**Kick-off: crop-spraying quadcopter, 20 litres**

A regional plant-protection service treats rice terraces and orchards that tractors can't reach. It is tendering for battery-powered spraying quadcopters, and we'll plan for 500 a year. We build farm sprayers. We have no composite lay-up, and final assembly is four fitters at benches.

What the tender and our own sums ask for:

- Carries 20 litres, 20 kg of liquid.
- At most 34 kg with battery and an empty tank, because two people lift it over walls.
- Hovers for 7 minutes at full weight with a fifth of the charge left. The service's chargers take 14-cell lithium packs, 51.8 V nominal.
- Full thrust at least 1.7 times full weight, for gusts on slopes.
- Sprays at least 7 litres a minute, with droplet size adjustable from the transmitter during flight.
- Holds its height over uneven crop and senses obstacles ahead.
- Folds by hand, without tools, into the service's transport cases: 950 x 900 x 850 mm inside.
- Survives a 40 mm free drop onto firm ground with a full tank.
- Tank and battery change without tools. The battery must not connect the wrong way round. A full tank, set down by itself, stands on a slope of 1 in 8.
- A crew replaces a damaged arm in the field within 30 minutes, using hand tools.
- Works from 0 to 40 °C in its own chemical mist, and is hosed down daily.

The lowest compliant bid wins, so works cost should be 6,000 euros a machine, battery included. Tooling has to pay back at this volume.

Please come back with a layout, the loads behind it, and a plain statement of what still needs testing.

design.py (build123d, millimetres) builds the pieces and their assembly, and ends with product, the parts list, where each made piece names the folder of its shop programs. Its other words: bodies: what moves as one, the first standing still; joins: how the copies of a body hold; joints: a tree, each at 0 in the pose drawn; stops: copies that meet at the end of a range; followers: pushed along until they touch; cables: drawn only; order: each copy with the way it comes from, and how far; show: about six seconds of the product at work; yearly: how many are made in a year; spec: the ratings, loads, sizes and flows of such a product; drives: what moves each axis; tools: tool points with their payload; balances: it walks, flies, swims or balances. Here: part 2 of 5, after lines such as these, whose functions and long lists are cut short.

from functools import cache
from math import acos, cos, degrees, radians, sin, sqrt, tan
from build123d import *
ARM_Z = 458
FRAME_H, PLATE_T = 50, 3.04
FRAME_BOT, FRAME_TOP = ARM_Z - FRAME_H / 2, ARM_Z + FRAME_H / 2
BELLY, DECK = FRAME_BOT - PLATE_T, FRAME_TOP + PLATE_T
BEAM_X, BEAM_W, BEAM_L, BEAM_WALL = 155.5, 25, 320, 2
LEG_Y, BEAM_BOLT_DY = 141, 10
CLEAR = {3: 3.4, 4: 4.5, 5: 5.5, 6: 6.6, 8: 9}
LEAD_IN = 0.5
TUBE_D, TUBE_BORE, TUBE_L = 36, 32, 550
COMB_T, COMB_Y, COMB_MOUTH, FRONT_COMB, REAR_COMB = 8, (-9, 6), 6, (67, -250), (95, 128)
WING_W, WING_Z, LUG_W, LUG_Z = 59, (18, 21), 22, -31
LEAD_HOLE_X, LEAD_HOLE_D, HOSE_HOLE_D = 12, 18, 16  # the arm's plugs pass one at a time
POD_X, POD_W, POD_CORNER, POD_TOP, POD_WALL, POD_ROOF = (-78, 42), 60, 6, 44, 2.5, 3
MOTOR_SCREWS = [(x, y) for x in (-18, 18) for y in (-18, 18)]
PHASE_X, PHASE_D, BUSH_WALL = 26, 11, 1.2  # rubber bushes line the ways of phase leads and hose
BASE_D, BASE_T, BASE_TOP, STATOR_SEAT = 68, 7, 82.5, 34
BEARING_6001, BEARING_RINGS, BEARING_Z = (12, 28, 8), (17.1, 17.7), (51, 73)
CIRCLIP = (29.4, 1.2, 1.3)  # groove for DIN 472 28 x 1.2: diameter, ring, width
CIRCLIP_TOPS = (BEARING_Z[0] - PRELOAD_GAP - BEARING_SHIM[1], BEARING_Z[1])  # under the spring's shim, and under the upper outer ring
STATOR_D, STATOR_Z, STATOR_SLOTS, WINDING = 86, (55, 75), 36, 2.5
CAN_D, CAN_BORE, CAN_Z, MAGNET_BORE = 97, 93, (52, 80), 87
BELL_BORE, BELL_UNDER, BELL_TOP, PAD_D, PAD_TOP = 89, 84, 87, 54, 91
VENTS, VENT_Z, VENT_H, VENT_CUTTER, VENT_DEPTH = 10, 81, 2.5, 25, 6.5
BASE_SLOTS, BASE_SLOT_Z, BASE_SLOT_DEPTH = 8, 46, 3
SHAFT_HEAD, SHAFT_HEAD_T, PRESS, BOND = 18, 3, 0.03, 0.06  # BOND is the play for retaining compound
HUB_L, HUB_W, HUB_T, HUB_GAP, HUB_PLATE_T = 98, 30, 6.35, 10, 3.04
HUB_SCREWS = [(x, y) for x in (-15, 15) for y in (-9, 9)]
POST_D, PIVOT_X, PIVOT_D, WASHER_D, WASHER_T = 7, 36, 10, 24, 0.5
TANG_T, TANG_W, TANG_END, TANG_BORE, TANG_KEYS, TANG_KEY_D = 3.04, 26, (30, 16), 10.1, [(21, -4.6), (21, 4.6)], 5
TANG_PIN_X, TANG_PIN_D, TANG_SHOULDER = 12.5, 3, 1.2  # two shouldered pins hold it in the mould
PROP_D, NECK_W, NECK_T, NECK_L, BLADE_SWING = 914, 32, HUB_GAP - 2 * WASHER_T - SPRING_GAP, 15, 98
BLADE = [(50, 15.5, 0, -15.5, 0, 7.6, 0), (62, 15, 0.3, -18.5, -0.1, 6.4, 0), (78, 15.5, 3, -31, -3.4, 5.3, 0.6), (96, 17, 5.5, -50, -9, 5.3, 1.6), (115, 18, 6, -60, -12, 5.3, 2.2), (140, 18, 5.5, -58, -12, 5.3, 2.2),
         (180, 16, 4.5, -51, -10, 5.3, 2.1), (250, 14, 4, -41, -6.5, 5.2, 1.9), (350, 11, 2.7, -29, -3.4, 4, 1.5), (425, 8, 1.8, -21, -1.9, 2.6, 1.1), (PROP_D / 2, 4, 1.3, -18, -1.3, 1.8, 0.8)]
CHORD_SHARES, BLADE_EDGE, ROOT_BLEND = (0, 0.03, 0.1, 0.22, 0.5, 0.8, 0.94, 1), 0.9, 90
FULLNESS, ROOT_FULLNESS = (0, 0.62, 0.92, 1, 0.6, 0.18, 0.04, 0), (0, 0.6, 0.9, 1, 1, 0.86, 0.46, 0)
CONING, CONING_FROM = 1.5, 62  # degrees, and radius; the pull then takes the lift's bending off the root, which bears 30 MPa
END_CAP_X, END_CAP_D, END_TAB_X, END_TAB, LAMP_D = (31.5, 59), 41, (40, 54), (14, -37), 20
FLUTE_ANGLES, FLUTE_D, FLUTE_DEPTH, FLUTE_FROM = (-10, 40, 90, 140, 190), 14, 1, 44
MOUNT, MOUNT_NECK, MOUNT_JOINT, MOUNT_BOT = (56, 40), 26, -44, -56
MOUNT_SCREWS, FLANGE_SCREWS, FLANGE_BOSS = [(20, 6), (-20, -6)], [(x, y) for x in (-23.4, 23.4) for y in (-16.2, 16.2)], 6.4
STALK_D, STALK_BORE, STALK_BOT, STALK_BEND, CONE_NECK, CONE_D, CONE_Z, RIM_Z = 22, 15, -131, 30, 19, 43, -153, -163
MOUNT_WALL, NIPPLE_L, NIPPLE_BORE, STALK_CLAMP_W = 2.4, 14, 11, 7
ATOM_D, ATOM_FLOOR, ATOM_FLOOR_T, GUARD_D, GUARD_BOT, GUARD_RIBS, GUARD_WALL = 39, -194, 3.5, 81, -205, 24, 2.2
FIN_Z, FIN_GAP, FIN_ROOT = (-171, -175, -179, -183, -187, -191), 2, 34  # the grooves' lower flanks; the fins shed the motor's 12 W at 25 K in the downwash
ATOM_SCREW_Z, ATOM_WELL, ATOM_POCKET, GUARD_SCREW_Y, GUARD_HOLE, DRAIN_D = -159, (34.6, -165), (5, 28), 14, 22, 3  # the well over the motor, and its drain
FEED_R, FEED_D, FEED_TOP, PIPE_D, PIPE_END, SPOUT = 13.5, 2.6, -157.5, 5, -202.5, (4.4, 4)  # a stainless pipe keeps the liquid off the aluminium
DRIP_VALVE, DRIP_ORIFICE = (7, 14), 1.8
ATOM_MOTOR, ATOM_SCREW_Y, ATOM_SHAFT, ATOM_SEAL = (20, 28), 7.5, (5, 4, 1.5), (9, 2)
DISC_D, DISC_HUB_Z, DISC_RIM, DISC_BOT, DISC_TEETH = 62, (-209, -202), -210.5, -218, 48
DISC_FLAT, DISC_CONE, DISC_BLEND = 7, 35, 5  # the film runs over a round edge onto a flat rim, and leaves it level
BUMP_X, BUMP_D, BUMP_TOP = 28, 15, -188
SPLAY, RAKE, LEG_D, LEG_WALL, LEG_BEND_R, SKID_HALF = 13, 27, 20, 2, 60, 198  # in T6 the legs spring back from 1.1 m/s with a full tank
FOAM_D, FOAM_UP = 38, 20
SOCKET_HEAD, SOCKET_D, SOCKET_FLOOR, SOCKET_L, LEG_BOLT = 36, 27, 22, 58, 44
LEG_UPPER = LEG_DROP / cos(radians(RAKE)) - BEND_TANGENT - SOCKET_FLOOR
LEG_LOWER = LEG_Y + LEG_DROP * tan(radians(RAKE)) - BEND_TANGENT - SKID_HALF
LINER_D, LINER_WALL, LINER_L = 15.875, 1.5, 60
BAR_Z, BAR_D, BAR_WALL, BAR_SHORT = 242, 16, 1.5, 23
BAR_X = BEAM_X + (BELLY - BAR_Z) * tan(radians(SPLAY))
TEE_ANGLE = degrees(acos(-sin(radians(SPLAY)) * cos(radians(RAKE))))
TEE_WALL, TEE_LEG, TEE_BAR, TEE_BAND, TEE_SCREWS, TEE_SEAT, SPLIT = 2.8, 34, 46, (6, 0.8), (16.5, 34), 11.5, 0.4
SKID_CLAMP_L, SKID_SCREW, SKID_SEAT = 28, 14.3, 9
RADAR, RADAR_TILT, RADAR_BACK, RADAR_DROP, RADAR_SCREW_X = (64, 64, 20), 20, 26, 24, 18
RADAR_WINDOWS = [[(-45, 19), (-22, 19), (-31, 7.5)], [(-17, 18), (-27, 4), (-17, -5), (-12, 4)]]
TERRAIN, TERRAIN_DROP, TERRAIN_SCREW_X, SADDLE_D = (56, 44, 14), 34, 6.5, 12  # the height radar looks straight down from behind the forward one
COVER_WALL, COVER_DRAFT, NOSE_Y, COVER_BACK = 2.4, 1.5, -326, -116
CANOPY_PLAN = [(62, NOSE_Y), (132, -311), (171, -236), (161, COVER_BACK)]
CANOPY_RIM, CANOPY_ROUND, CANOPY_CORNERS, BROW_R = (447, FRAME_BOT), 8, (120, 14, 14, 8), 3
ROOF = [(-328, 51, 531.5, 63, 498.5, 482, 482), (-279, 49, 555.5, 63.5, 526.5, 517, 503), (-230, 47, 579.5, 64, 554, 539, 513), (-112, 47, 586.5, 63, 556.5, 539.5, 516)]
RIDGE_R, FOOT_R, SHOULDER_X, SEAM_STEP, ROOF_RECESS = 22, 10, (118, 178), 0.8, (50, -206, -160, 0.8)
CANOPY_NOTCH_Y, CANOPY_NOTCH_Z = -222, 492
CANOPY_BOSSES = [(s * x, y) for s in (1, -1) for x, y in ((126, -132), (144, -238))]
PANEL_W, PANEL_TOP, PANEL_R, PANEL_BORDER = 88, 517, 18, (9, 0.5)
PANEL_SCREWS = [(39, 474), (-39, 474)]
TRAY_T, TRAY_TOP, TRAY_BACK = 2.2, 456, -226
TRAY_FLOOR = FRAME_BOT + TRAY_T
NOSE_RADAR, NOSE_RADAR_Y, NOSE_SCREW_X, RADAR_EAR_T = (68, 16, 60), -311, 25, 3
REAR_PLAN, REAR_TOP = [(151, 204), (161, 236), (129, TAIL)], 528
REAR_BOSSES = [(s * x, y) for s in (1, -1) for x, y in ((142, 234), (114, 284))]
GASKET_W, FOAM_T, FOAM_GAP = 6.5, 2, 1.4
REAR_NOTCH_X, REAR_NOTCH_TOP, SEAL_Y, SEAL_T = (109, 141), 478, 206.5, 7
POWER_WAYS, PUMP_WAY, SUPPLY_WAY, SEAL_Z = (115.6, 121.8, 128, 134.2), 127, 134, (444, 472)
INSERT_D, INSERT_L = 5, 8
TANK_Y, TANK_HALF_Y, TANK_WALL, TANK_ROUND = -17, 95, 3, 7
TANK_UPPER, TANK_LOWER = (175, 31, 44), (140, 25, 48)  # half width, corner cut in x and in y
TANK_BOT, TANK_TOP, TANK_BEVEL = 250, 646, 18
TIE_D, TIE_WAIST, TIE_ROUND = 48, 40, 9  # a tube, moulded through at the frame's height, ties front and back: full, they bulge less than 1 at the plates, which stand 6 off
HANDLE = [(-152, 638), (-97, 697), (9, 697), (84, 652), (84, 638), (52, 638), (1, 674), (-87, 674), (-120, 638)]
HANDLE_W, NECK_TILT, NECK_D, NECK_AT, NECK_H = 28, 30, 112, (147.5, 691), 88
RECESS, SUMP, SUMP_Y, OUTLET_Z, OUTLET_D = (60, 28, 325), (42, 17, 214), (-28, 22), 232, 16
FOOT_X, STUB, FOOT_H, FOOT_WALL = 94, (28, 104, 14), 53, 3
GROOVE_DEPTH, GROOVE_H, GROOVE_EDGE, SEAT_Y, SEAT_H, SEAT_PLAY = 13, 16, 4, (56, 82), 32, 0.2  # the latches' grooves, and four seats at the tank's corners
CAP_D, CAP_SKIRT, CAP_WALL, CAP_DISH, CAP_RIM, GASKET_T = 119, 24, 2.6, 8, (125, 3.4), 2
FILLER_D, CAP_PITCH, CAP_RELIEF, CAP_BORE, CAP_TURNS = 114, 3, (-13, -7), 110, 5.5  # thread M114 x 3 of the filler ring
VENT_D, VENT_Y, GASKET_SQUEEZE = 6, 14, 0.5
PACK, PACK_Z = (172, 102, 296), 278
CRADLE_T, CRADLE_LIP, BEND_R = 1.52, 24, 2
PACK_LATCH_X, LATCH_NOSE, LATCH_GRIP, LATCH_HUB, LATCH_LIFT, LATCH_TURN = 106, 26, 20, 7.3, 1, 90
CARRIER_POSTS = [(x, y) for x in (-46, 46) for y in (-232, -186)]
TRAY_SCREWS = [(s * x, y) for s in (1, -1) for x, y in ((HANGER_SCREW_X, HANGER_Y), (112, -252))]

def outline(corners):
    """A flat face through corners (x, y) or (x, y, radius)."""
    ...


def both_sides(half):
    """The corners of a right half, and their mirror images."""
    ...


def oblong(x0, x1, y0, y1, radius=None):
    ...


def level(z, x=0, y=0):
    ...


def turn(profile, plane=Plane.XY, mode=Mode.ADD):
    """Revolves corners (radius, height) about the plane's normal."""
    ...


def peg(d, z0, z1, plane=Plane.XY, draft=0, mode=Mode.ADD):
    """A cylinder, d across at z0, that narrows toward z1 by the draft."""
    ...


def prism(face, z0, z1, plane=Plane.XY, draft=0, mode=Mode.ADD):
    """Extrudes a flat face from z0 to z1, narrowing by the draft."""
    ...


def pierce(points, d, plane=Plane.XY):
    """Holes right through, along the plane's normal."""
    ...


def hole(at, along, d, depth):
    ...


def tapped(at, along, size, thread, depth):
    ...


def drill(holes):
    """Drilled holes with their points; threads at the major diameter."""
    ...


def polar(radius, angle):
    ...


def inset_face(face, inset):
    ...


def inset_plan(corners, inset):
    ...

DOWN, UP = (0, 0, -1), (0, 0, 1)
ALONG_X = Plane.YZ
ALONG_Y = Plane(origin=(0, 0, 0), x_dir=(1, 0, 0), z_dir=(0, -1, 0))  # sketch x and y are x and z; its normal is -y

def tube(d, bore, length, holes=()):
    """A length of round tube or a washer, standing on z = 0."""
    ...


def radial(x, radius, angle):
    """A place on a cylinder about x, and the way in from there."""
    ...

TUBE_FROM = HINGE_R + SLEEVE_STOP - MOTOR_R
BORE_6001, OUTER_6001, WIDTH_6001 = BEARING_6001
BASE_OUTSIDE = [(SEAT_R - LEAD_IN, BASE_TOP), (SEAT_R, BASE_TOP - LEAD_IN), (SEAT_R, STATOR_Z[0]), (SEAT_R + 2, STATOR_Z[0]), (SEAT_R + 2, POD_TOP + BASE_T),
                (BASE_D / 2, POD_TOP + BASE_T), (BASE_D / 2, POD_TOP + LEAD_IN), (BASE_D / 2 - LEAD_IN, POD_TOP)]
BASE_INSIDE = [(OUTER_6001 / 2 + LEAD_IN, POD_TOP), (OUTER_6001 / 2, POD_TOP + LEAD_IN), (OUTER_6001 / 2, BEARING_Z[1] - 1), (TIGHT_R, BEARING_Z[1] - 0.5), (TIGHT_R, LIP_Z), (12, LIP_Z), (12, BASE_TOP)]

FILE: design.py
BASE_HOLES = [tapped((x, y, POD_TOP), UP, 4, BASE_T + 1.5, BASE_T + 3) for x, y in MOTOR_SCREWS] + [hole((PHASE_X, 0, POD_TOP), UP, PHASE_D, BASE_T + 1)]


BASE_SLOT_R = BASE_D / 2 - BASE_SLOT_DEPTH + VENT_CUTTER / 2


def slots(count, radius, z, start=0):
    """A ring of slots, each one plunge of a disc cutter whose centre stops at the radius."""
    with BuildSketch(level(z)) as ring:
        with PolarLocations(radius, count, start):
            Circle(VENT_CUTTER / 2)
    extrude(ring.sketch, VENT_H, mode=Mode.SUBTRACT)


def make_motor_base():
    with BuildPart() as p:
        turn(BASE_INSIDE + BASE_OUTSIDE)
        for top in CIRCLIP_TOPS:
            peg(CIRCLIP[0], top - CIRCLIP[1], top - CIRCLIP[1] + CIRCLIP[2], mode=Mode.SUBTRACT)
        slots(BASE_SLOTS, BASE_SLOT_R, BASE_SLOT_Z, 180 / BASE_SLOTS)
        drill(BASE_HOLES)
    return p.part


BEARING_GAP = BEARING_Z[1] - BEARING_Z[0] - WIDTH_6001


def make_stator():
    """A wound stator on its hollowed carrier."""
    low, high = STATOR_Z
    with BuildPart() as p:
        with BuildSketch(level(low)):
            Circle(STATOR_D / 2)
            Circle(STATOR_SEAT / 2, mode=Mode.SUBTRACT)
            with PolarLocations(STATOR_D / 2, STATOR_SLOTS):
                Rectangle(4, 2, mode=Mode.SUBTRACT)
        extrude(amount=high - low)
        turn([(30, low - WINDING), (40, low - WINDING), (40, high + WINDING), (30, high + WINDING)])
        turn([(21, low + 5), (28, low + 5), (28, high), (21, high)], mode=Mode.SUBTRACT)
    return p.part


def make_magnet_ring():
    with BuildPart() as p:
        (low, high), outer, bore, face = CAN_Z, CAN_D / 2, CAN_BORE / 2, MAGNET_BORE / 2
        turn([(bore, low), (outer, low), (outer, high), (bore, high), (bore, STATOR_Z[1] - 0.5), (face, STATOR_Z[1] - 0.5), (face, STATOR_Z[0]), (bore, STATOR_Z[0])])
    return p.part


REGISTER_R = (CAN_BORE - BOND) / 2
BELL_TOP_SIDE = [(PAD_D / 2 - LEAD_IN, PAD_TOP), (PAD_D / 2, PAD_TOP - LEAD_IN), (PAD_D / 2, BELL_TOP), (CAN_D / 2 - 1.5, BELL_TOP), (CAN_D / 2, BELL_TOP - 1.5)]
BELL_REGISTER = [(REGISTER_R - LEAD_IN, STATOR_Z[1]), (REGISTER_R, STATOR_Z[1] + LEAD_IN), (REGISTER_R, CAN_Z[1]), (CAN_D / 2, CAN_Z[1])]
BELL_INSIDE = [(BELL_BORE / 2, STATOR_Z[1]), (BELL_BORE / 2, BELL_UNDER), (BORE_6001 / 2, BELL_UNDER), (BORE_6001 / 2, PAD_TOP)]
VENT_R = CAN_D / 2 - VENT_DEPTH + VENT_CUTTER / 2
BELL_HOLES = [tapped((x, y, PAD_TOP), DOWN, 4, PAD_TOP - BELL_UNDER, PAD_TOP - BELL_UNDER + 1) for x, y in HUB_SCREWS]


def make_motor_bell():
    with BuildPart() as p:
        turn(BELL_INSIDE + BELL_TOP_SIDE + BELL_REGISTER[::-1])
        slots(VENTS, VENT_R, VENT_Z)
        drill(BELL_HOLES)
    return p.part


SHAFT_R, SHAFT_END = (BORE_6001 + 0.01) / 2, BEARING_Z[0] + 0.5  # 12 m5; it ends short, so that its screw clamps rings, spacers and bell
SHAFT_OUTSIDE = [(SHAFT_R - LEAD_IN, SHAFT_END), (SHAFT_R, SHAFT_END + LEAD_IN), (SHAFT_R, BELL_UNDER), ((BORE_6001 + PRESS) / 2, BELL_UNDER + LEAD_IN), ((BORE_6001 + PRESS) / 2, PAD_TOP),
                 (SHAFT_HEAD / 2 - 0.02, PAD_TOP), (SHAFT_HEAD / 2 - 0.02, PAD_TOP + SHAFT_HEAD_T)]
SHAFT_HOLE = tapped((0, 0, SHAFT_END), UP, 5, 11, 13)


def make_motor_shaft():
    """Its head holds the bell down and centres the hub."""
    with BuildPart() as p:
        turn([(0, SHAFT_END), *SHAFT_OUTSIDE, (0, PAD_TOP + SHAFT_HEAD_T)])
        drill([SHAFT_HOLE])
    return p.part


# ---- Propeller. Its own x runs along the blades
PIVOTS = [(PIVOT_X, 0), (-PIVOT_X, 0)]


def hub_outline():
    return outline(both_sides([(24, -HUB_W / 2, 20), (HUB_L / 2, -11, 9), (HUB_L / 2, 11, 9), (24, HUB_W / 2, 20)]))


HUB_HOLES = [hole((x, y, HUB_T), DOWN, CLEAR[4], HUB_T + 1) for x, y in HUB_SCREWS] + [tapped((x, y, HUB_T), DOWN, 6, HUB_T + 2, HUB_T + 4) for x, y in PIVOTS]


def make_hub():
    with BuildPart() as p:
        prism(hub_outline(), 0, HUB_T)
        pierce([(0, 0)], SHAFT_HEAD)
        drill(HUB_HOLES)
    return p.part


def make_hub_plate():
    with BuildPart() as p:
        prism(hub_outline(), 0, HUB_PLATE_T)
        pierce(HUB_SCREWS, CLEAR[4])
        pierce(PIVOTS, 6.4)
    return p.part


def camber(station, share):
    """A point of a station's camber line, at a share of the chord from the leading edge."""
    radius, y0, z0, y1, z1, _, bow = station
    rise = max(0, radius - CONING_FROM) * tan(radians(CONING))
    return Vector(radius - PIVOT_X, y0 + (y1 - y0) * share, rise + z0 + (z1 - z0) * share + 4 * bow * share * (1 - share))


def aerofoil(station):
    blend = min(1, (station[0] - BLADE[0][0]) / ROOT_BLEND)
    heights = [BLADE_EDGE + (station[5] - BLADE_EDGE) * (root + (full - root) * blend) for root, full in zip(ROOT_FULLNESS, FULLNESS)]
    sides = [[camber(station, s) + Vector(0, 0, side * h / 2) for s, h in zip(CHORD_SHARES, heights)] for side in (1, -1)]
    skins = [Edge.make_spline(points, parameters=[sqrt(s) for s in CHORD_SHARES]) for points in sides]
    return Face(Wire([*skins, *[Edge.make_line(sides[0][i], sides[1][i]) for i in (0, -1)]]))


TANG_SEATS = [(0, TANG_BORE), (TANG_PIN_X, TANG_PIN_D)]


def tang_outline():
    r, (end, narrow) = TANG_W / 2, TANG_END
    return outline([(-r, -r, r - 0.1), (NECK_L, -r, 20), (end, -narrow / 2, 4), (end, narrow / 2, 4), (NECK_L, r, 20), (-r, r, r - 0.1)])


def make_blade_tang():
    with BuildPart() as p:
        prism(tang_outline(), 0, TANG_T)
        pierce(TANG_KEYS, TANG_KEY_D)
        for x, d in TANG_SEATS:
            pierce([(x, 0)], d)
    return p.part


@cache
def blade_with_tang():
    """What fills the mould."""
    r = NECK_W / 2
    with BuildPart() as p:
        for side in (1, -1):
            prism(outline([(-r, -r, r - 1), (NECK_L + 2, -r, 3), (NECK_L + 2, r, 3), (-r, r, r - 1)]), 0, side * NECK_T / 2, draft=1)
        fillet(p.edges().group_by(Axis.Z)[0] + p.edges().group_by(Axis.Z)[-1], 2)
        loft([aerofoil(station) for station in BLADE])
        for x, d in TANG_SEATS:
            pierce([(x, 0)], d)
            for side in (1, -1):
                peg(d + 2 * TANG_SHOULDER, side * TANG_T / 2, side * NECK_T, level(0, x), draft=-1, mode=Mode.SUBTRACT)
    return p.part


@cache
def make_blade_ccw():
    with BuildPart() as p:
        add(blade_with_tang())
        add(Pos(0, 0, -TANG_T / 2) * make_blade_tang(), mode=Mode.SUBTRACT)
    return p.part


def make_blade_cw():
    with BuildPart() as p:
        add(mirror(make_blade_ccw(), Plane.XZ, mode=Mode.PRIVATE))
    return p.part


def end_cap_body():
    with BuildPart() as p:
        (start, end), r = END_CAP_X, END_CAP_D / 2
        turn([(0, start), (r - 0.15, start), (r, END_TAB_X[0]), (r - 0.4, end, 3), (0, end)], ALONG_X)
        prism(oblong(-END_TAB[0] / 2, END_TAB[0] / 2, END_TAB[1], 0, 4), *END_TAB_X, ALONG_X, draft=1)
        for angle in FLUTE_ANGLES:
            peg(FLUTE_D, FLUTE_FROM, end, ALONG_X.shift_origin((0, *polar(r - FLUTE_DEPTH + FLUTE_D / 2, angle))), draft=-1, mode=Mode.SUBTRACT)
    return p.part


def make_end_cap():
    """Closes the tube and carries the navigation lamp; its tab takes the knocks when the arm is folded."""
    (start, end), seat = END_CAP_X, TUBE_FROM + TUBE_L
    with BuildPart() as p:
        add(end_cap_body())
        turn([(0, start), (TUBE_D / 2 + 0.3, start), (TUBE_D / 2 + 0.03, seat), (TUBE_D / 2 - 1, seat), (TUBE_D / 2 - 1.2, end - 2.5), (0, end - 2.5)], ALONG_X, Mode.SUBTRACT)
        prism(oblong(2.2 - END_TAB[0] / 2, END_TAB[0] / 2 - 2.2, END_TAB[1] + 2.2, -END_CAP_D / 2 - 0.5, 1.8), END_TAB_X[0], END_TAB_X[1] - 2.2, ALONG_X, draft=1, mode=Mode.SUBTRACT)
        pierce([(0, 0)], LAMP_D, ALONG_X)
    return p.part


def make_lamp():
    with BuildPart() as p:
        end = END_CAP_X[1]
        turn([(0, end - 10), (LAMP_D / 2 - 0.15, end - 10), (LAMP_D / 2 - 0.15, end), (13, end), (13, end + 1.5), (9, end + 1.5), (7, end + 3, 6), (0, end + 3)], ALONG_X)
    return p.part


# ---- Atomizer
def nipple(root, way):
    """The corners of a spigot for the rubber stalk, from its tip to its root."""
    return [(STALK_BORE / 2 - 0.4, root + way * NIPPLE_L), (STALK_BORE / 2 + 0.35, root + way * (NIPPLE_L - 2)), (STALK_BORE / 2 + 0.5, root)]


def mount_plan(wide, inset=0):
    return oblong(inset - MOUNT[0] / 2, MOUNT[0] / 2 - inset, inset - wide / 2, wide / 2 - inset, 4 - inset)


def make_stalk_mount():
    """A hat under the motor clamp, with room for the atomizer's plug and hose union."""
    with BuildPart() as p:
        prism(mount_plan(MOUNT_NECK), MOUNT_JOINT, LUG_Z, draft=1.5)
        prism(mount_plan(MOUNT[1]), MOUNT_JOINT, MOUNT_JOINT + MOUNT_WALL, draft=1.5)
        prism(mount_plan(MOUNT_NECK, MOUNT_WALL), MOUNT_JOINT, LUG_Z - MOUNT_WALL, draft=1.5, mode=Mode.SUBTRACT)
        pierce(FLANGE_SCREWS, CLEAR[3])
        pierce([(0, 0)], HOSE_HOLE_D - 2 * BUSH_WALL)
        pierce(MOUNT_SCREWS, CLEAR[4])
    return p.part


def make_stalk_flange():
    floor = MOUNT_BOT + MOUNT_WALL
    with BuildPart() as p:
        prism(mount_plan(MOUNT[1]), MOUNT_JOINT, MOUNT_BOT, draft=1.5)
        turn([(0, MOUNT_BOT - NIPPLE_L), *nipple(MOUNT_BOT, -1), (0, MOUNT_BOT)])
        prism(mount_plan(MOUNT[1], MOUNT_WALL), MOUNT_JOINT, floor, draft=1.5, mode=Mode.SUBTRACT)
        peg(NIPPLE_BORE + 0.4, floor, MOUNT_BOT - NIPPLE_L, draft=0.7, mode=Mode.SUBTRACT)
        for x, y in FLANGE_SCREWS:
            peg(FLANGE_BOSS, MOUNT_JOINT, floor, level(0, x, y), draft=-0.6)
            peg(CLEAR[3], MOUNT_JOINT, MOUNT_BOT, level(0, x, y), draft=0.5, mode=Mode.SUBTRACT)
    return p.part


def make_stalk():
    """Rubber, so that it gives at a knock."""
    with BuildPart() as p:
        turn([(STALK_BORE / 2, MOUNT_BOT), (STALK_D / 2, MOUNT_BOT), (STALK_D / 2, STALK_BOT), (STALK_BORE / 2, STALK_BOT)])
    return p.part


CAP_HOLES = [hole((0, s * CONE_D / 2, ATOM_SCREW_Z), (0, -s, 0), 2.4, 4) for s in (1, -1)]


def atomizer_cone():
    seat, bore = ATOM_D / 2 - 0.1, NIPPLE_BORE / 2
    with BuildPart() as p:
        turn([*nipple(STALK_BOT, 1), (CONE_NECK / 2, STALK_BOT), (CONE_D / 2 - 0.2, CONE_Z - 1, 2), (CONE_D / 2, RIM_Z), (seat + 0.1, RIM_Z), (seat - 0.1, CONE_Z - 2), (seat - 1.4, CONE_Z - 2),
              (seat - 1.5, CONE_Z - 0.5), (CONE_NECK / 2 - 1.3, STALK_BOT - 2.4), (bore + 0.2, STALK_BOT - 0.6, 2), (bore, STALK_BOT + NIPPLE_L)])
    return p.part


def make_atomizer_cap():
    with BuildPart() as p:
        add(atomizer_cone())
        drill(CAP_HOLES)
    return p.part


ATOM_TOP, ATOM_BOT, ATOM_SPIGOT_R, MOTOR_SEAT_R = CONE_Z - 2, ATOM_FLOOR - ATOM_FLOOR_T, ATOM_D / 2 - 0.3, ATOM_MOTOR[0] / 2 + 0.05
ATOM_OUTSIDE = [(ATOM_SPIGOT_R - LEAD_IN, ATOM_TOP), (ATOM_SPIGOT_R, ATOM_TOP - LEAD_IN), (ATOM_SPIGOT_R, RIM_Z - 0.2), (ATOM_D / 2, RIM_Z - 0.5), (ATOM_D / 2, ATOM_BOT)]
ATOM_INSIDE = [(ATOM_WELL[0] / 2, ATOM_TOP), (ATOM_WELL[0] / 2, ATOM_WELL[1]), (MOTOR_SEAT_R + LEAD_IN, ATOM_WELL[1]), (MOTOR_SEAT_R, ATOM_WELL[1] - LEAD_IN), (MOTOR_SEAT_R, ATOM_FLOOR)]
ATOM_MOTOR_SCREWS, GUARD_SCREWS = [[(0, y), (0, -y)] for y in (ATOM_SCREW_Y, GUARD_SCREW_Y)]
ATOM_HOLES = [hole((0, s * ATOM_SPIGOT_R, ATOM_SCREW_Z), (0, -s, 0), 1.8, 3) for s in (1, -1)]
ATOM_HOLES += [hole((x, 0, ATOM_BOT), UP, d, ATOM_WELL[1] - ATOM_BOT + 1) for x, d in ((FEED_R, PIPE_D + 0.1), (-FEED_R, DRAIN_D))]
ATOM_HOLES += [hole((x, y, ATOM_BOT), UP, CLEAR[3], ATOM_FLOOR_T + 0.5) for x, y in ATOM_MOTOR_SCREWS] + [tapped((x, y, ATOM_BOT), UP, 3, 7, 8.5) for x, y in GUARD_SCREWS]
ATOM_HOLES += [hole((*polar(FEED_R, a), ATOM_BOT), UP, *ATOM_POCKET) for a in range(0, 360, 30) if a % 90]  # lightening, covered by the guard


def make_atomizer_housing():
    """The motor's heat sink: its can lies in thermal paste in the bore, and its face is screwed to the floor."""
    with BuildPart() as p:
        turn([*ATOM_OUTSIDE, (0, ATOM_BOT), (0, ATOM_FLOOR), *ATOM_INSIDE[::-1]])
        for z in FIN_Z:
            turn([(FIN_ROOT / 2, z), (ATOM_D, z), (ATOM_D, z + FIN_GAP), (FIN_ROOT / 2, z + FIN_GAP)], mode=Mode.SUBTRACT)
        peg(ATOM_SEAL[0], ATOM_FLOOR, ATOM_FLOOR - ATOM_SEAL[1], mode=Mode.SUBTRACT)
        pierce([(0, 0)], ATOM_SHAFT[0] + 1)
        drill(ATOM_HOLES)
    return p.part


def make_atomizer_guard():
    """A ribbed skirt over the disc; its socket centres it on the housing."""
    r, socket, wall, under = GUARD_D / 2, ATOM_D / 2 + 0.1, GUARD_WALL, ATOM_BOT - GUARD_WALL
    with BuildPart() as p:
        turn([(0, ATOM_BOT), (socket, ATOM_BOT), (socket + 0.1, ATOM_FLOOR + 2), (socket + 1.3, ATOM_FLOOR + 2), (socket + 2.6, ATOM_FLOOR, 2), (r - 3, ATOM_FLOOR - 4, 2), (r, GUARD_BOT), (0, GUARD_BOT)])
        for i in range(GUARD_RIBS):
            peg(3.4, GUARD_BOT, GUARD_BOT + 5, level(0, *polar(r - 1.2, 360 * i / GUARD_RIBS)), draft=4)
        peg(BUMP_D, GUARD_BOT, BUMP_TOP, level(0, BUMP_X), draft=2)
        turn([(0, under), (socket + wall - 0.1, under, 1), (socket + wall + 0.2, ATOM_FLOOR - wall, 0.8), (r - 4.5, ATOM_FLOOR - 6, 1), (r - wall, GUARD_BOT), (0, GUARD_BOT)], mode=Mode.SUBTRACT)
        peg(BUMP_D - 2 * wall, GUARD_BOT, BUMP_TOP - wall, level(0, BUMP_X), draft=2, mode=Mode.SUBTRACT)
        with BuildSketch(level(under)):
            Circle(GUARD_HOLE / 2)
            SlotCenterToCenter(2 * FEED_R, DRIP_VALVE[0] + 3)  # for the drip valve and the drain
        extrude(amount=wall, mode=Mode.SUBTRACT)
        pierce(GUARD_SCREWS, CLEAR[3])
    return p.part


BARB_FOOT, PIPE_THREAD = ATOM_WELL[1] + SPOUT[1], (PIPE_END, ATOM_BOT + 1)
PIPE_TIP = [(PIPE_D / 2 - LEAD_IN, PIPE_END), (PIPE_D / 2, PIPE_END + LEAD_IN)]
PIPE_BARB = [(SPOUT[0] / 2 - 0.3, FEED_TOP), (PIPE_D / 2, FEED_TOP - 3), (PIPE_D / 2, BARB_FOOT), (SPOUT[0] / 2, BARB_FOOT), (SPOUT[0] / 2, ATOM_WELL[1]), (PIPE_D / 2, ATOM_WELL[1])]


def make_feed_pipe():
    """A barb for the 6 x 4 hose above, and an M5 thread for the drip valve below. It is bonded in, down to its thread."""
    with BuildPart() as p:
        turn([(FEED_D / 2, PIPE_END), *PIPE_TIP, *PIPE_BARB[::-1], (FEED_D / 2, FEED_TOP)])
    return p.part


def make_drip_valve():
    """A hexagon jet; z = 0 is its tip."""
    flats, long = DRIP_VALVE
    with BuildPart() as p:
        add(hexagon(flats, long, DRIP_ORIFICE))
        peg(FEED_D, 1, long, mode=Mode.SUBTRACT)
        peg(PIPE_D, long + PIPE_END - ATOM_BOT - 0.6, long, mode=Mode.SUBTRACT)
    return p.part


def flatted(d, flat):
    with BuildSketch() as s:
        Circle(d / 2)
        add(oblong(flat, d, -d, d), mode=Mode.SUBTRACT)
    return s.face()


def make_atomizer_disc():
    """A cup with a toothed rim; the flat in its hub takes the drive."""
    (seat, top), r, floor = DISC_HUB_Z, DISC_D / 2, DISC_BOT + 2
    brim = r - DISC_FLAT
    foot = brim - (DISC_RIM - floor) / tan(radians(DISC_CONE))
    with BuildPart() as p:
        turn([(0, top), (4.4, top), (4.6, seat + 2), (7.4, seat + 2), (7.8, floor, 1), (foot, floor, DISC_BLEND), (brim, DISC_RIM, DISC_BLEND), (r, DISC_RIM), (r, DISC_RIM - 1.2), (r - 2, DISC_RIM - 1.2),
              (brim + 2, DISC_RIM - 1.6, 2), (foot + 1, DISC_BOT, DISC_BLEND), (5.8, DISC_BOT), (5.5, seat), (0, seat)])
        prism(flatted(ATOM_SHAFT[1] + 0.1, ATOM_SHAFT[2] + 0.05), seat, top, mode=Mode.SUBTRACT)
        with BuildSketch(level(DISC_RIM)):
            with PolarLocations(r, DISC_TEETH, 180 / DISC_TEETH):
                Rectangle(2.4, 1.6)
        extrude(amount=-1.2, mode=Mode.SUBTRACT)
    return p.part


def make_atomizer_motor():
    with BuildPart() as p:
        peg(ATOM_MOTOR[0], ATOM_FLOOR, ATOM_FLOOR + ATOM_MOTOR[1])
        peg(ATOM_SHAFT[0] + 0.1, ATOM_FLOOR, ATOM_FLOOR + 20, mode=Mode.SUBTRACT)
        for s in (1, -1):
            peg(3, ATOM_FLOOR, ATOM_FLOOR + 6, level(0, 0, s * ATOM_SCREW_Y), mode=Mode.SUBTRACT)
    return p.part


def make_atomizer_shaft():
    with BuildPart() as p:
        peg(ATOM_SHAFT[0], DISC_HUB_Z[1], ATOM_FLOOR + 20)
        prism(flatted(*ATOM_SHAFT[1:]), DISC_HUB_Z[0] - 6.5, DISC_HUB_Z[1])
    return p.part


# ---- Landing gear
def leg_frame(sx, sy):
    """At the top of a leg: z up along the leg, x square to it in the plane of its bend, toward the skid."""
    up = Vector(-sx * sin(radians(SPLAY)), 0, cos(radians(SPLAY)))
    lengthwise, rake = Vector(0, sy, 0), radians(RAKE)
    return Plane(origin=(sx * BEAM_X, sy * LEG_Y, BELLY), x_dir=-lengthwise * cos(rake) - up * sin(rake), z_dir=up * cos(rake) - lengthwise * sin(rake))


def leg_path(upper, lower):
    """The leg's centre line: so much of the straights above and below its bend."""
    knee = -SOCKET_FLOOR - LEG_UPPER
    with BuildLine(Plane.XZ) as line:
        Line((0, knee + upper), (0, knee))
        JernArc((0, knee), (0, -1), LEG_BEND_R, 90 + RAKE)
    bend = line.edges().filter_by(GeomType.CIRCLE)[0]
    return Wire([*line.edges(), Edge.make_line(bend @ 1, bend @ 1 + (bend % 1) * lower)])


def bent_tube(d, bore, upper, lower):
    with BuildSketch(level(upper - SOCKET_FLOOR - LEG_UPPER)) as ring:
        Circle(d / 2)
        Circle(bore / 2, mode=Mode.SUBTRACT)
    sweep(ring.sketch, leg_path(upper, lower))


def make_leg():
    with BuildPart() as p:
        bent_tube(LEG_D, LEG_D - 2 * LEG_WALL, LEG_UPPER, LEG_LOWER)
        pierce([(0, -LEG_BOLT)], CLEAR[4], ALONG_Y)
    return p.part


def make_foam_sleeve():
    with BuildPart() as p:
        bent_tube(FOAM_D, LEG_D - 1, FOAM_UP, LEG_LOWER - SKID_CLAMP_L / 2 - 1)
    return p.part


SOCKET_OUTSIDE = [(SOCKET_D / 2 - LEAD_IN, -SOCKET_L), (SOCKET_D / 2, LEAD_IN - SOCKET_L), (SOCKET_D / 2, -26), (SOCKET_HEAD / 2, -18), (SOCKET_HEAD / 2, 11)]
SOCKET_INSIDE = [(LEG_D / 2 + 0.1 + LEAD_IN, -SOCKET_L), (LEG_D / 2 + 0.1, LEAD_IN - SOCKET_L), (LEG_D / 2 + 0.1, -SOCKET_FLOOR), (0, -SOCKET_FLOOR)]
SOCKET_CROSS = hole((0, SOCKET_D / 2, -LEG_BOLT), (0, -1, 0), CLEAR[4], SOCKET_D + 1)


def socket_face(hand):
    """The face that bolts under the frame, in the socket's own axes, with the frame's x and z."""
    return Plane(leg_frame(hand, 1).location.inverse() * Pos(hand * BEAM_X, LEG_Y, BELLY))


def socket_holes(hand):
    face = socket_face(hand)
    return [tapped(face.from_local_coords((0, y, 0)), -face.z_dir, 5, 10.2, 11.6) for y in (-BEAM_BOLT_DY, BEAM_BOLT_DY)]

def leg_socket(hand):
    with BuildPart() as p:
        turn([*SOCKET_INSIDE[::-1], *SOCKET_OUTSIDE, (0, SOCKET_OUTSIDE[-1][1])])
        split(bisect_by=socket_face(hand), keep=Keep.BOTTOM)
        drill([*socket_holes(hand), SOCKET_CROSS])
    return p.part


def make_leg_socket_a():
    return leg_socket(1)


def make_leg_socket_b():
    return leg_socket(-1)


LINER_CROSS = hole((0, LINER_D / 2, LINER_L + SOCKET_FLOOR - LEG_BOLT), (0, -1, 0), CLEAR[4], LINER_D + 1)


def make_leg_liner():
    return tube(LINER_D, LINER_D - 2 * LINER_WALL, LINER_L, [LINER_CROSS])


def make_skid_dowel():
    return tube(LINER_D, LINER_D - 2 * LINER_WALL, LINER_L)


def make_skid():
    return tube(LEG_D, LEG_D - 2 * LEG_WALL, 2 * SKID_HALF)


BAR_L = round(2 * (BAR_X - BAR_SHORT))


def bar_holes(radar):
    """Holes for the tees' screws, square to the legs, and in front for the radars'."""
    lean = degrees(acos(cos(radians(SPLAY)) * cos(radians(RAKE)) / sin(radians(TEE_ANGLE))))
    places = [(s * (BAR_X - TEE_SCREWS[1]), lean) for s in (1, -1)] + [(s * RADAR_SCREW_X, RADAR_TILT) for s in (1, -1) if radar]
    places += [(s * TERRAIN_SCREW_X, 90) for s in (1, -1) if radar]
    return [hole(*radial(x, BAR_D / 2, 180 - angle), CLEAR[4], BAR_D + 1) for x, angle in places]


def crossbar(radar):
    with BuildPart() as p:
        turn([(BAR_D / 2 - BAR_WALL, -BAR_L / 2), (BAR_D / 2, -BAR_L / 2), (BAR_D / 2, BAR_L / 2), (BAR_D / 2 - BAR_WALL, BAR_L / 2)], ALONG_X)
        drill(bar_holes(radar))
    return p.part


def make_front_crossbar():
    return crossbar(True)


def make_rear_crossbar():
    return crossbar(False)


def half_shell(d, start, end, angle=0, wall=0):
    """The upper half of a cylinder that lies in the split, with drafted ends."""
    with BuildPart() as p:
        way = Plane(origin=(0, 0, 0), x_dir=(*polar(1, angle), 0), z_dir=UP)
        peg(d + 2 * wall, start, end, Plane(origin=(0, 0, 0), z_dir=way.x_dir))
        prism(oblong(start, end, -d, d), SPLIT, d, way, draft=2 if wall else 0, mode=Mode.INTERSECT)
    return p.part


def tee_rooms(hand):
    return half_shell(LEG_D, -TEE_LEG / 2, TEE_LEG / 2, hand * TEE_ANGLE), half_shell(BAR_D, 0, TEE_BAR)


def tee_half(hand):
    """One shell of the clamp between a leg and a crossbar, which runs along x."""
    with BuildPart() as p:
        add(half_shell(LEG_D, -TEE_LEG / 2, TEE_LEG / 2, hand * TEE_ANGLE, TEE_WALL))
        add(half_shell(BAR_D, 0, TEE_BAR - 1, 0, TEE_WALL))
        add(half_shell(BAR_D, TEE_BAR - TEE_BAND[0], TEE_BAR, 0, TEE_WALL + TEE_BAND[1]))
        for x in TEE_SCREWS:
            peg(9.6, 6, TEE_SEAT, level(0, x), draft=2)
        for room in tee_rooms(hand):
            add(room, mode=Mode.SUBTRACT)
        pierce([(x, 0) for x in TEE_SCREWS], CLEAR[4])
    return p.part


def make_tee_half_a():
    return tee_half(1)


def make_tee_half_b():
    return tee_half(-1)


def make_skid_clamp_half():
    with BuildPart() as p:
        add(half_shell(LEG_D, -SKID_CLAMP_L / 2, SKID_CLAMP_L / 2, 0, TEE_WALL))
        prism(oblong(-4, 4, -SKID_SCREW - 4, SKID_SCREW + 4, 3.9), SPLIT, SKID_SEAT, draft=2)
        add(half_shell(LEG_D, -SKID_CLAMP_L / 2, SKID_CLAMP_L / 2), mode=Mode.SUBTRACT)
        for s in (1, -1):
            peg(CLEAR[3], SKID_SEAT, 0, level(0, 0, s * SKID_SCREW), draft=-0.6, mode=Mode.SUBTRACT)
    return p.part


def make_radar_mount():
    """A plate with two cheeks and two saddles on the crossbar, which runs along x; z points the way the forward radar looks."""
    (wide, high, _), wall, top = RADAR, 2.5, RADAR[1] / 2 - RADAR_DROP
    with BuildPart() as p:
        prism(oblong(-wide / 2, wide / 2, top - high, top + 5, 3), RADAR_BACK, -12, draft=1)
        prism(oblong(wall - wide / 2, wide / 2 - wall, top - high - 5, top + 10), RADAR_BACK - wall, -12, draft=-1, mode=Mode.SUBTRACT)
        prism(outline([(top - high - 1, RADAR_BACK - 8), (-20, -13), (top - high - 1, -13)]), -wide, wide, ALONG_X, mode=Mode.SUBTRACT)
        for s in (1, -1):
            peg(10, RADAR_BACK - 1, 5, level(0, s * RADAR_SCREW_X), draft=1)
            peg(CLEAR[4], RADAR_BACK, 0, level(0, s * RADAR_SCREW_X), draft=-0.5, mode=Mode.SUBTRACT)
        pierce([(0, 0)], BAR_D, ALONG_X)
        prism(outline([(-BAR_D / 2, 0), (BAR_D / 2, 0), (BAR_D / 2 + 0.5, -13), (-BAR_D / 2 - 0.5, -13)]), -wide, wide, ALONG_X, mode=Mode.SUBTRACT)
        for window in radar_windows():
            add(window, mode=Mode.SUBTRACT)
    return p.part


def radar_windows():
    """The truss openings in both cheeks, drawn out sideways."""
    with BuildPart() as p:
        for s in (1, -1):
            for corners in RADAR_WINDOWS:
                prism(outline([(*c, 1.5) for c in corners]), s * (RADAR[0] / 2 - 3.3), s * RADAR[0], ALONG_X)
    return p.solids()


def make_saddle():
    """It hangs under the crossbar, which runs along x."""
    with BuildPart() as p:
        peg(SADDLE_D, -TERRAIN_DROP, 0)
        pierce([(0, 0)], BAR_D, ALONG_X)
        pierce([(0, 0)], CLEAR[4])
    return p.part


# ---- Covers
def roof_section(row, inset, step=0):
    """The canopy across: a ridge with round edges, blended into two domed shoulders."""
    (y, edge_x, top, foot_x, foot, half_way, end), (mid_x, end_x), floor = row, SHOULDER_X, CANOPY_RIM[1] - 20
    with BuildSketch() as s:
        with BuildLine():
            Polyline((-foot_x, foot), (-edge_x, top), (edge_x, top), (foot_x, foot))
            Polyline((-end_x, end), (-end_x, floor), (end_x, floor), (end_x, end))
            for side in (1, -1):
                ThreePointArc((side * foot_x, foot), (side * mid_x, half_way), (side * end_x, end))
        make_face()
        for x, z, radius in ((edge_x, top, RIDGE_R), (foot_x, foot, FOOT_R)):
            fillet([s.vertices().sort_by_distance((side * x, z, 0))[0] for side in (1, -1)], radius)
    return ALONG_Y.offset(-y) * inset_face(s.face(), inset - step)


def canopy_part(sections, inset):
    """A stretch of the roof on the canopy's drafted walls; the brow between them is rounded outside."""
    plan = both_sides([(*corner, radius) for corner, radius in zip(CANOPY_PLAN, CANOPY_CORNERS)])
    with BuildPart() as p:
        loft(sections)
        prism(inset_plan(plan, inset), CANOPY_RIM[1], 600, draft=COVER_DRAFT, mode=Mode.INTERSECT)
        if not inset:
            walls = [face for face in p.faces() if 0.01 < face.normal_at().Z < 0.05]
            roofs = [face for face in p.faces() if face.normal_at().Z > 0.2]
            fillet([edge for wall in walls for edge in wall.edges() if any(edge in roof.edges() for roof in roofs)], BROW_R)
    return p.part


@cache
def canopy_body(inset=0):
    """The bonnet rises to the crest, and behind the seam there the roof stands a step higher; with an inset, the room inside."""
    with BuildPart() as p:
        add(canopy_part([roof_section(row, inset) for row in ROOF[:-1]], inset))
        add(canopy_part([roof_section(row, inset, SEAM_STEP / 2 if inset else SEAM_STEP) for row in ROOF[-2:]], inset))
    return p.part


def cover_bosses(points, skin):
    """Bosses for brass inserts, from the deck up into the roof."""
    with BuildPart() as p:
        for x, y in points:
            peg(9, DECK, DECK + 70, level(0, x, y), draft=-0.6)
        add(skin, mode=Mode.INTERSECT)
    return p.part


def boss_holes(points, room):
    for x, y in points:
        roof = max(point.Z for point, _ in room.find_intersection_points(Axis((x, y, DECK), UP)))
        turn([(0, DECK), (INSERT_D / 2, DECK), (INSERT_D / 2, DECK + INSERT_L), (2.2, DECK + INSERT_L + 2), (1.95, roof - 1), (0, roof - 1)], level(0, x, y), Mode.SUBTRACT)


def panel_outline(gap=0):
    return outline(both_sides([(PANEL_W / 2 + gap + 0.7, FRAME_BOT), (PANEL_W / 2 + gap, PANEL_TOP + gap, PANEL_R + gap)]))


def canopy_notches():
    """What is open in the skirt: the rim's steps for arms and frame, and the window of the nose panel."""
    rim = [(NOSE_Y - 5, CANOPY_RIM[0]), (CANOPY_PLAN[1][1] + 4, CANOPY_RIM[0]), (CANOPY_PLAN[2][1] - 12, CANOPY_RIM[1] - 0.5), (CANOPY_NOTCH_Y + 1, CANOPY_RIM[1] - 0.5),
           (CANOPY_NOTCH_Y + 3, CANOPY_NOTCH_Z, 4), (COVER_BACK - 9, CANOPY_NOTCH_Z), (COVER_BACK - 8, DECK + 0.1), (COVER_BACK + 5, DECK + 0.1), (COVER_BACK + 5, 400), (NOSE_Y - 5, 400)]
    with BuildPart() as p:
        prism(outline(rim), -200, 200, ALONG_X)
        prism(panel_outline(0.5), -NOSE_Y - 10, -NOSE_Y + 5, ALONG_Y)
    return p.part


def roof_recess():
    (wide, front, back, depth), (y0, _, z0, *_), (y1, _, z1, *_) = ROOF_RECESS, *ROOF[-2:]
    roof = Plane(origin=(0, y1, z1 + SEAM_STEP), x_dir=(1, 0, 0), z_dir=(0, z0 - z1, y1 - y0))
    with BuildPart() as p:
        prism(oblong(-wide / 2, wide / 2, front - y1, back - y1, 4), -depth, 2, roof, draft=-10)
    return p.part


def canopy_bosses():
    with BuildPart() as p:
        add(cover_bosses(CANOPY_BOSSES, canopy_body(1)))
        boss_holes(CANOPY_BOSSES, canopy_body(COVER_WALL))
    return p.part


def make_canopy():
    with BuildPart() as p:
        add(canopy_body())
        for room in (canopy_body(COVER_WALL), canopy_notches(), roof_recess()):
            add(room, mode=Mode.SUBTRACT)
        add(canopy_bosses())
    return p.part


def tray_body(wall=0):
    """The tray stands about 1 inside the canopy's skirt, and opens upward."""
    with BuildPart() as p:
        plan = inset_plan(both_sides(CANOPY_PLAN), COVER_WALL + 1.2 + wall)
        plan = outline([(v.X, v.Y, 8) for v in (e.position_at(0) for e in plan.outer_wire().order_edges())])
        prism(plan, TRAY_TOP, FRAME_BOT + wall, draft=1.5)
    return p.part


def make_nose_tray():
    with BuildPart() as p:
        add(tray_body())
        add(tray_body(TRAY_T), mode=Mode.SUBTRACT)
        split(bisect_by=Plane(origin=(0, TRAY_BACK, FRAME_BOT), z_dir=(0, 1, 0.03)), keep=Keep.BOTTOM)
        prism(outline(both_sides([(PANEL_W / 2 + 1, TRAY_FLOOR), (PANEL_W / 2 + 2, TRAY_TOP + 1)])), -NOSE_Y - 12, -NOSE_Y, ALONG_Y, mode=Mode.SUBTRACT)
        pierce(TRAY_SCREWS + [(s * NOSE_SCREW_X, NOSE_RADAR_Y) for s in (1, -1)], CLEAR[4])
        pierce([b for b in CANOPY_BOSSES if b[1] < TRAY_BACK], 10)
        for s in (1, -1):  # for the combs' feet
            x, y = s * FRONT_COMB[0], FRONT_COMB[1]
            prism(oblong(x - COMB_T / 2 - 1, x + COMB_T / 2 + 1, y - COMB_Y[1] - 1, y - COMB_Y[0] + 1, 1.5), FRAME_BOT, TRAY_FLOOR, mode=Mode.SUBTRACT)
        for x, y in (b for b in CARRIER_POSTS if b[1] < TRAY_BACK):
            prism(outline([(x - 6, y - 6, 5), (x + 6, y - 6, 5), (x + 6, TRAY_BACK + 1), (x - 6, TRAY_BACK + 1)]), FRAME_BOT, TRAY_FLOOR, mode=Mode.SUBTRACT)
    return p.part


PANEL_FACE = -NOSE_Y - 1.5


def make_nose_panel():
    """The obstacle radar's window, screwed to its ears."""
    with BuildPart() as p:
        prism(panel_outline(), PANEL_FACE - COVER_WALL, PANEL_FACE, ALONG_Y)
        split(bisect_by=level(TRAY_FLOOR), keep=Keep.TOP)
        border, depth = PANEL_BORDER
        prism(oblong(border - PANEL_W / 2, PANEL_W / 2 - border, TRAY_FLOOR + border, PANEL_TOP - border, PANEL_R - border), PANEL_FACE - depth, PANEL_FACE, ALONG_Y, mode=Mode.SUBTRACT)
        for x, z in PANEL_SCREWS:
            boss = ALONG_Y.shift_origin((x, 0, z))
            peg(6.2, PANEL_FACE - COVER_WALL, -NOSE_RADAR_Y, boss, draft=1)
            peg(2.5, -NOSE_RADAR_Y, PANEL_FACE - COVER_WALL + 0.4, boss, draft=0.5, mode=Mode.SUBTRACT)
    return p.part


@cache
def rear_cover_body(inset=0):
    with BuildPart() as p:
        with BuildPart(mode=Mode.PRIVATE) as core:
            prism(inset_plan(both_sides(REAR_PLAN), CANOPY_ROUND), DECK - 2, REAR_TOP - CANOPY_ROUND, draft=3)
        add(offset(core.part, CANOPY_ROUND - inset, kind=Kind.ARC, mode=Mode.PRIVATE))
        split(bisect_by=level(DECK), keep=Keep.TOP)
    return p.part


def make_rear_cover():
    with BuildPart() as p:
        add(rear_cover_body())
        add(rear_cover_body(COVER_WALL), mode=Mode.SUBTRACT)
        split(bisect_by=level(DECK + FOAM_GAP), keep=Keep.TOP)
        add(cover_bosses(REAR_BOSSES, rear_cover_body(1)))
        boss_holes(REAR_BOSSES, rear_cover_body(COVER_WALL))
    return p.part


HOUSING_BOT, HOUSING_TOP = FRAME_BOT + FOAM_GAP, FRAME_TOP - FOAM_GAP


def rear_plan(inset):
    """The corners of the rear bay's outline."""
    return [(v.X, v.Y, 10 - inset) for v in (e.position_at(0) for e in inset_plan(both_sides(REAR_PLAN), inset).outer_wire().order_edges())]


def rear_housing_body(wall=0):
    with BuildPart() as p:
        prism(outline(rear_plan(1 + wall)), HOUSING_BOT, HOUSING_TOP, draft=1)
    return p.part


def rear_notch(side, grow=0):
    (a, b), top = REAR_NOTCH_X, REAR_NOTCH_TOP + grow
    return outline([(side * (a - grow), HOUSING_BOT), (side * (b + grow), HOUSING_BOT), (side * (b + grow - 2), top, 4), (side * (a - grow + 2), top, 4)])


def make_rear_housing():
    """The wall round the power module and the loom, between the rear plates; its bosses set the gaskets' squeeze."""
    with BuildPart() as p:
        add(rear_housing_body())
        add(rear_housing_body(COVER_WALL), mode=Mode.SUBTRACT)
        prism(outline(rear_plan(3)), HOUSING_TOP - COVER_WALL, HOUSING_TOP)
        prism(outline(both_sides([(136, 212, 4), (136, 275, 6), (66, 275, 4), (62, 293, 3)])), HOUSING_TOP - COVER_WALL, HOUSING_TOP, mode=Mode.SUBTRACT)
        for x, y in REAR_BOSSES:
            peg(8.6, FRAME_BOT, HOUSING_TOP - 1, level(0, x, y), draft=-0.6)
            peg(8.6, HOUSING_TOP, FRAME_TOP, level(0, x, y), draft=3)
            peg(CLEAR[4], FRAME_TOP, FRAME_BOT, level(0, x, y), draft=-0.55, mode=Mode.SUBTRACT)
        for s in (1, -1):
            prism(rear_notch(s), -212, -200, ALONG_Y, mode=Mode.SUBTRACT)
    return p.part


def make_rear_gasket():
    with BuildPart() as p:
        prism(outline(rear_plan(0)), 0, FOAM_T)
        prism(outline(rear_plan(GASKET_W)), 0, FOAM_T, mode=Mode.SUBTRACT)
    return p.part


def make_lead_seal():
    """It is threaded on the loom before the plugs are soldered, and sits tight in the housing's notch."""
    with BuildPart() as p:
        prism(rear_notch(1, 0.3), -SEAL_T / 2, SEAL_T / 2, ALONG_Y)
        pierce([(x, SEAL_Z[0]) for x in POWER_WAYS], 5, ALONG_Y)
        pierce([(x, SEAL_Z[1]) for x in (PUMP_WAY, SUPPLY_WAY)], 4, ALONG_Y)
    return p.part


# ---- Tank
NECK = Plane(origin=(NECK_AT[0], 0, NECK_AT[1]), x_dir=(cos(radians(NECK_TILT)), 0, -sin(radians(NECK_TILT))), z_dir=(sin(radians(NECK_TILT)), 0, cos(radians(NECK_TILT))))


def tank_block(plan, z0, z1, bevel_at):
    """An eight-sided block with one bevelled end, as the core that rounding grows from."""
    half, cut_x, cut_y = plan
    with BuildPart() as p:
        corners = [(half - cut_x, -TANK_HALF_Y), (half, cut_y - TANK_HALF_Y), (half, TANK_HALF_Y - cut_y), (half - cut_x, TANK_HALF_Y)]
        prism(inset_plan(both_sides(corners), TANK_ROUND), z0 + TANK_ROUND, z1 - TANK_ROUND)
        chamfer(p.edges().group_by(Axis.Z)[bevel_at], TANK_BEVEL - 3)
    return p.part


def is_sharp(edge, solid):
    normals = [face.normal_at(edge @ 0.5) for face in solid.faces() if edge in face.edges()]
    return normals[0].get_angle(normals[-1]) > 3


@cache
def tank_hull():
    """The tank as a solid, without its tie."""
    grow = lambda core: add(offset(core, TANK_ROUND, kind=Kind.ARC, mode=Mode.PRIVATE))
    with BuildPart() as p:
        grow(tank_block(TANK_UPPER, FRAME_TOP, TANK_TOP, -1))
        grow(tank_block(TANK_LOWER, TANK_BOT, FRAME_TOP + 40, 0))
        add(tank_recess(), mode=Mode.SUBTRACT)
        fillet(p.edges().filter_by(lambda e: abs(e.center().Z - FRAME_BOT) < GROOVE_H and is_sharp(e, p.part)), GROOVE_EDGE)
        handle, *under = tank_fittings()
        for core in under:
            grow(core)
        turn([(0, -NECK_H), (NECK_D / 2, -NECK_H), (NECK_D / 2, -CAP_SKIRT), (0, -CAP_SKIRT)], NECK)
        grow(handle)
        fillet(p.edges().filter_by(lambda e: -1 < e.center().Z - TANK_TOP < 20 and e.center().X < NECK_AT[0] / 2 and e.length > 1 and is_sharp(e, p.part)), 4)
    return p.part


def tank_recess():
    """The way to the outlet, and the two grooves for the latches."""
    wide, narrow, top = RECESS
    with BuildPart() as core:
        loft([level(z) * oblong(-x, x, -TANK_HALF_Y - 20, y) for z, x, y in ((TANK_BOT - 8, wide - 3, SUMP_Y[0] - 1), (top, narrow - 3, -TANK_HALF_Y - 10))])
    with BuildPart() as p:
        add(offset(core.part, 3, kind=Kind.ARC, mode=Mode.PRIVATE))
        floor, half = FRAME_BOT - LATCH_LIFT - PLATE_T - 0.3, TANK_LOWER[0]
        for s in (1, -1):
            groove = [(half + 5, floor), (half - GROOVE_DEPTH, floor, 2), (half - GROOVE_DEPTH, floor + GROOVE_H, 4), (half + 5, floor + GROOVE_H)]
            prism(outline([(s * x, *rest) for x, *rest in groove]), -TANK_HALF_Y, TANK_HALF_Y, ALONG_Y)
    return p.part


def tank_fittings():
    """Cores of the handle, the sump and the two stubs for the feet."""
    r = TANK_ROUND
    with BuildPart() as handle:
        prism(inset_plan(HANDLE[:3] + [(96, 645), (96, 620), (77, 620)] + HANDLE[6:8] + [(-136, 620), (-152, 620)], r), r - HANDLE_W / 2, HANDLE_W / 2 - r, ALONG_Y)
    with BuildPart() as under:
        prism(inset_plan(both_sides([(SUMP[1], SUMP[2]), (SUMP[0] + 14, TANK_BOT + 20)]), r), r - SUMP_Y[1], -r - SUMP_Y[0], ALONG_Y)
        for s in (1, -1):
            prism(oblong(s * FOOT_X - STUB[0] / 2 + r, s * FOOT_X + STUB[0] / 2 - r, r - STUB[1] / 2, STUB[1] / 2 - r), TANK_BOT - STUB[2] + r, TANK_BOT + 12)
    return [handle.part, *under.solids()]


def tank_tie(wall=0):
    """The way through the tie, which narrows to its middle and is rounded into both faces."""
    mouth, face = TIE_D / 2 + wall, TANK_HALF_Y - wall
    half = [(mouth, face, TIE_ROUND - wall), (TIE_D, face), (TIE_D, face + 1), (0, face + 1)]
    turn([(TIE_WAIST / 2 + wall, 0), *half, *[(r, -y, *rest) for r, y, *rest in half[::-1]]], ALONG_Y.shift_origin((0, 0, ARM_Z)), Mode.SUBTRACT)


@cache
def tank_body():
    with BuildPart() as p:
        add(tank_hull())
        tank_tie()
    return p.part


@cache
def tank_room():
    """The room for 20 litres of liquid and 0.4 of air."""
    with BuildPart() as p:
        add(offset(tank_hull(), -TANK_WALL, kind=Kind.ARC, mode=Mode.PRIVATE))
        fillet(p.faces().sort_by(Axis(NECK.origin, NECK.z_dir))[-1].edges(), 1.5)
        tank_tie(TANK_WALL)
    return p.part


OUTLET_HOLE = hole((0, SUMP_Y[0], OUTLET_Z), (0, 1, 0), OUTLET_D, 6)
MOUTH_D = NECK_D - 12


def make_tank():
    with BuildPart() as p:
        add(tank_body())
        add(tank_room(), mode=Mode.SUBTRACT)
        peg(MOUTH_D, -CAP_SKIRT - TANK_WALL - 1, 0, NECK, mode=Mode.SUBTRACT)
        drill([OUTLET_HOLE])
    return p.part


CAP_TOP = GASKET_T + CAP_WALL


def cap_room():
    """The cap's inside; z = 0 is the neck's mouth."""
    with BuildPart() as p:
        dish = MOUTH_D / 2 - 1
        turn([(0, CAP_TOP - CAP_DISH - CAP_WALL), (dish - 1, CAP_TOP - CAP_DISH - CAP_WALL), (dish, GASKET_T), (CAP_BORE / 2 - 0.02, GASKET_T), (CAP_BORE / 2 + 0.22, -CAP_SKIRT), (0, -CAP_SKIRT)])
        prism(oblong(-45.5, 45.5, -5, 5, 2), CAP_TOP - CAP_DISH - CAP_WALL, CAP_TOP + 1, draft=5)
    return p.part


def cap_moulding():
    with BuildPart() as p:
        dish, deck = MOUTH_D / 2 - 1 - CAP_WALL, CAP_TOP - CAP_DISH
        rim, under = CAP_RIM[0] / 2, CAP_TOP - CAP_RIM[1]
        turn([(0, CAP_TOP), (rim - 0.2, CAP_TOP, 1.5), (rim, under), (CAP_D / 2, under), (CAP_D / 2 - 0.7, -CAP_SKIRT), (0, -CAP_SKIRT)])
        turn([(0, deck), (dish - 1, deck, 1), (dish, CAP_TOP), (0, CAP_TOP)], mode=Mode.SUBTRACT)
        for r in (22, 34):
            turn([(r - 1.2, deck - 0.5), (r + 1.2, deck - 0.5), (r + 0.6, deck + 1), (r - 0.6, deck + 1)])
        prism(oblong(-48, 48, -7.6, 7.6, 3), deck - 1, CAP_TOP + 1 + CAP_WALL, draft=5)  # grip
        for x in (-5, 5):  # lugs for the tether
            prism(oblong(x - 1.3, x + 1.3, 0.6 - rim, -CAP_D / 2 + 2, 0.8), under, 6 - CAP_SKIRT, draft=0.8)
        add(cap_room(), mode=Mode.SUBTRACT)
        pierce([(0, VENT_Y)], VENT_D)
    return p.part


CAP_RELIEF_D = FILLER_D + 0.4


def make_tank_cap():
    with BuildPart() as p:
        add(cap_moulding())
        peg(FILLER_D, -CAP_SKIRT, CAP_RELIEF[0], mode=Mode.SUBTRACT)
        peg(CAP_RELIEF_D, *CAP_RELIEF, mode=Mode.SUBTRACT)
    return p.part


def make_tank_seat():
    """A rubber wedge between a side beam and a slanted corner of the tank, with a lead-in either way up."""
    (half, cut_x, cut_y), (near, far) = TANK_LOWER, SEAT_Y
    corner = Plane(origin=(half, TANK_HALF_Y - cut_y, 0), x_dir=(cut_y, cut_x, 0), z_dir=(cut_x, -cut_y, 0))  # its x points out of the tank
    with BuildPart() as p:
        prism(oblong(half - cut_x, BEAM_X - BEAM_W / 2, near, far), -SEAT_H / 2, SEAT_H / 2)
        face = [(SEAT_PLAY + 3, SEAT_H / 2), (SEAT_PLAY, SEAT_H / 2 - 9), (SEAT_PLAY, 9 - SEAT_H / 2), (SEAT_PLAY + 3, -SEAT_H / 2)]
        prism(outline([*face, (40, -SEAT_H / 2), (40, SEAT_H / 2)]), -TANK_HALF_Y, 0, corner, mode=Mode.INTERSECT)
    return p.part


def foot_outline(wall):
    return oblong(-STUB[0] / 2 - wall, STUB[0] / 2 + wall, -STUB[1] / 2 - wall, STUB[1] / 2 + wall, TANK_ROUND + wall)


def make_tank_foot():
    """A rubber boot, stretched over a stub of the tank; the tank stands on two of them to be filled."""
    with BuildPart() as p:
        prism(foot_outline(FOOT_WALL), 0, -FOOT_H, draft=1)
        fillet(p.edges().group_by(Axis.Z)[0], 4)
        prism(foot_outline(-0.9), 0, FOOT_WALL - FOOT_H, draft=1, mode=Mode.SUBTRACT)
    return p.part


# ---- Bent sheet
def strip(corners, thickness, length, plane):
    """A strip bent at right angles; corners run along its middle."""
    ends, sides = [Vector(c) for c in corners], []
    ways = [(b - a).normalized() for a, b in zip(ends, ends[1:])]
    for side in (1, -1):
        normals = [Vector(-w.Y, w.X) * side * thickness / 2 for w in ways]
        bends = [(*tuple(c + m + n)[:2], BEND_R + thickness * (a.cross(b).Z * side < 0)) for c, m, n, a, b in zip(ends[1:], normals, normals[1:], ways, ways[1:])]
        sides.append([tuple(ends[0] + normals[0])[:2], *bends, tuple(ends[-1] + normals[-1])[:2]])
    prism(outline(sides[0] + sides[1][::-1]), -length / 2, length / 2, plane)


CRADLE_X = PACK[0] / 2 + 0.5 + CRADLE_T / 2
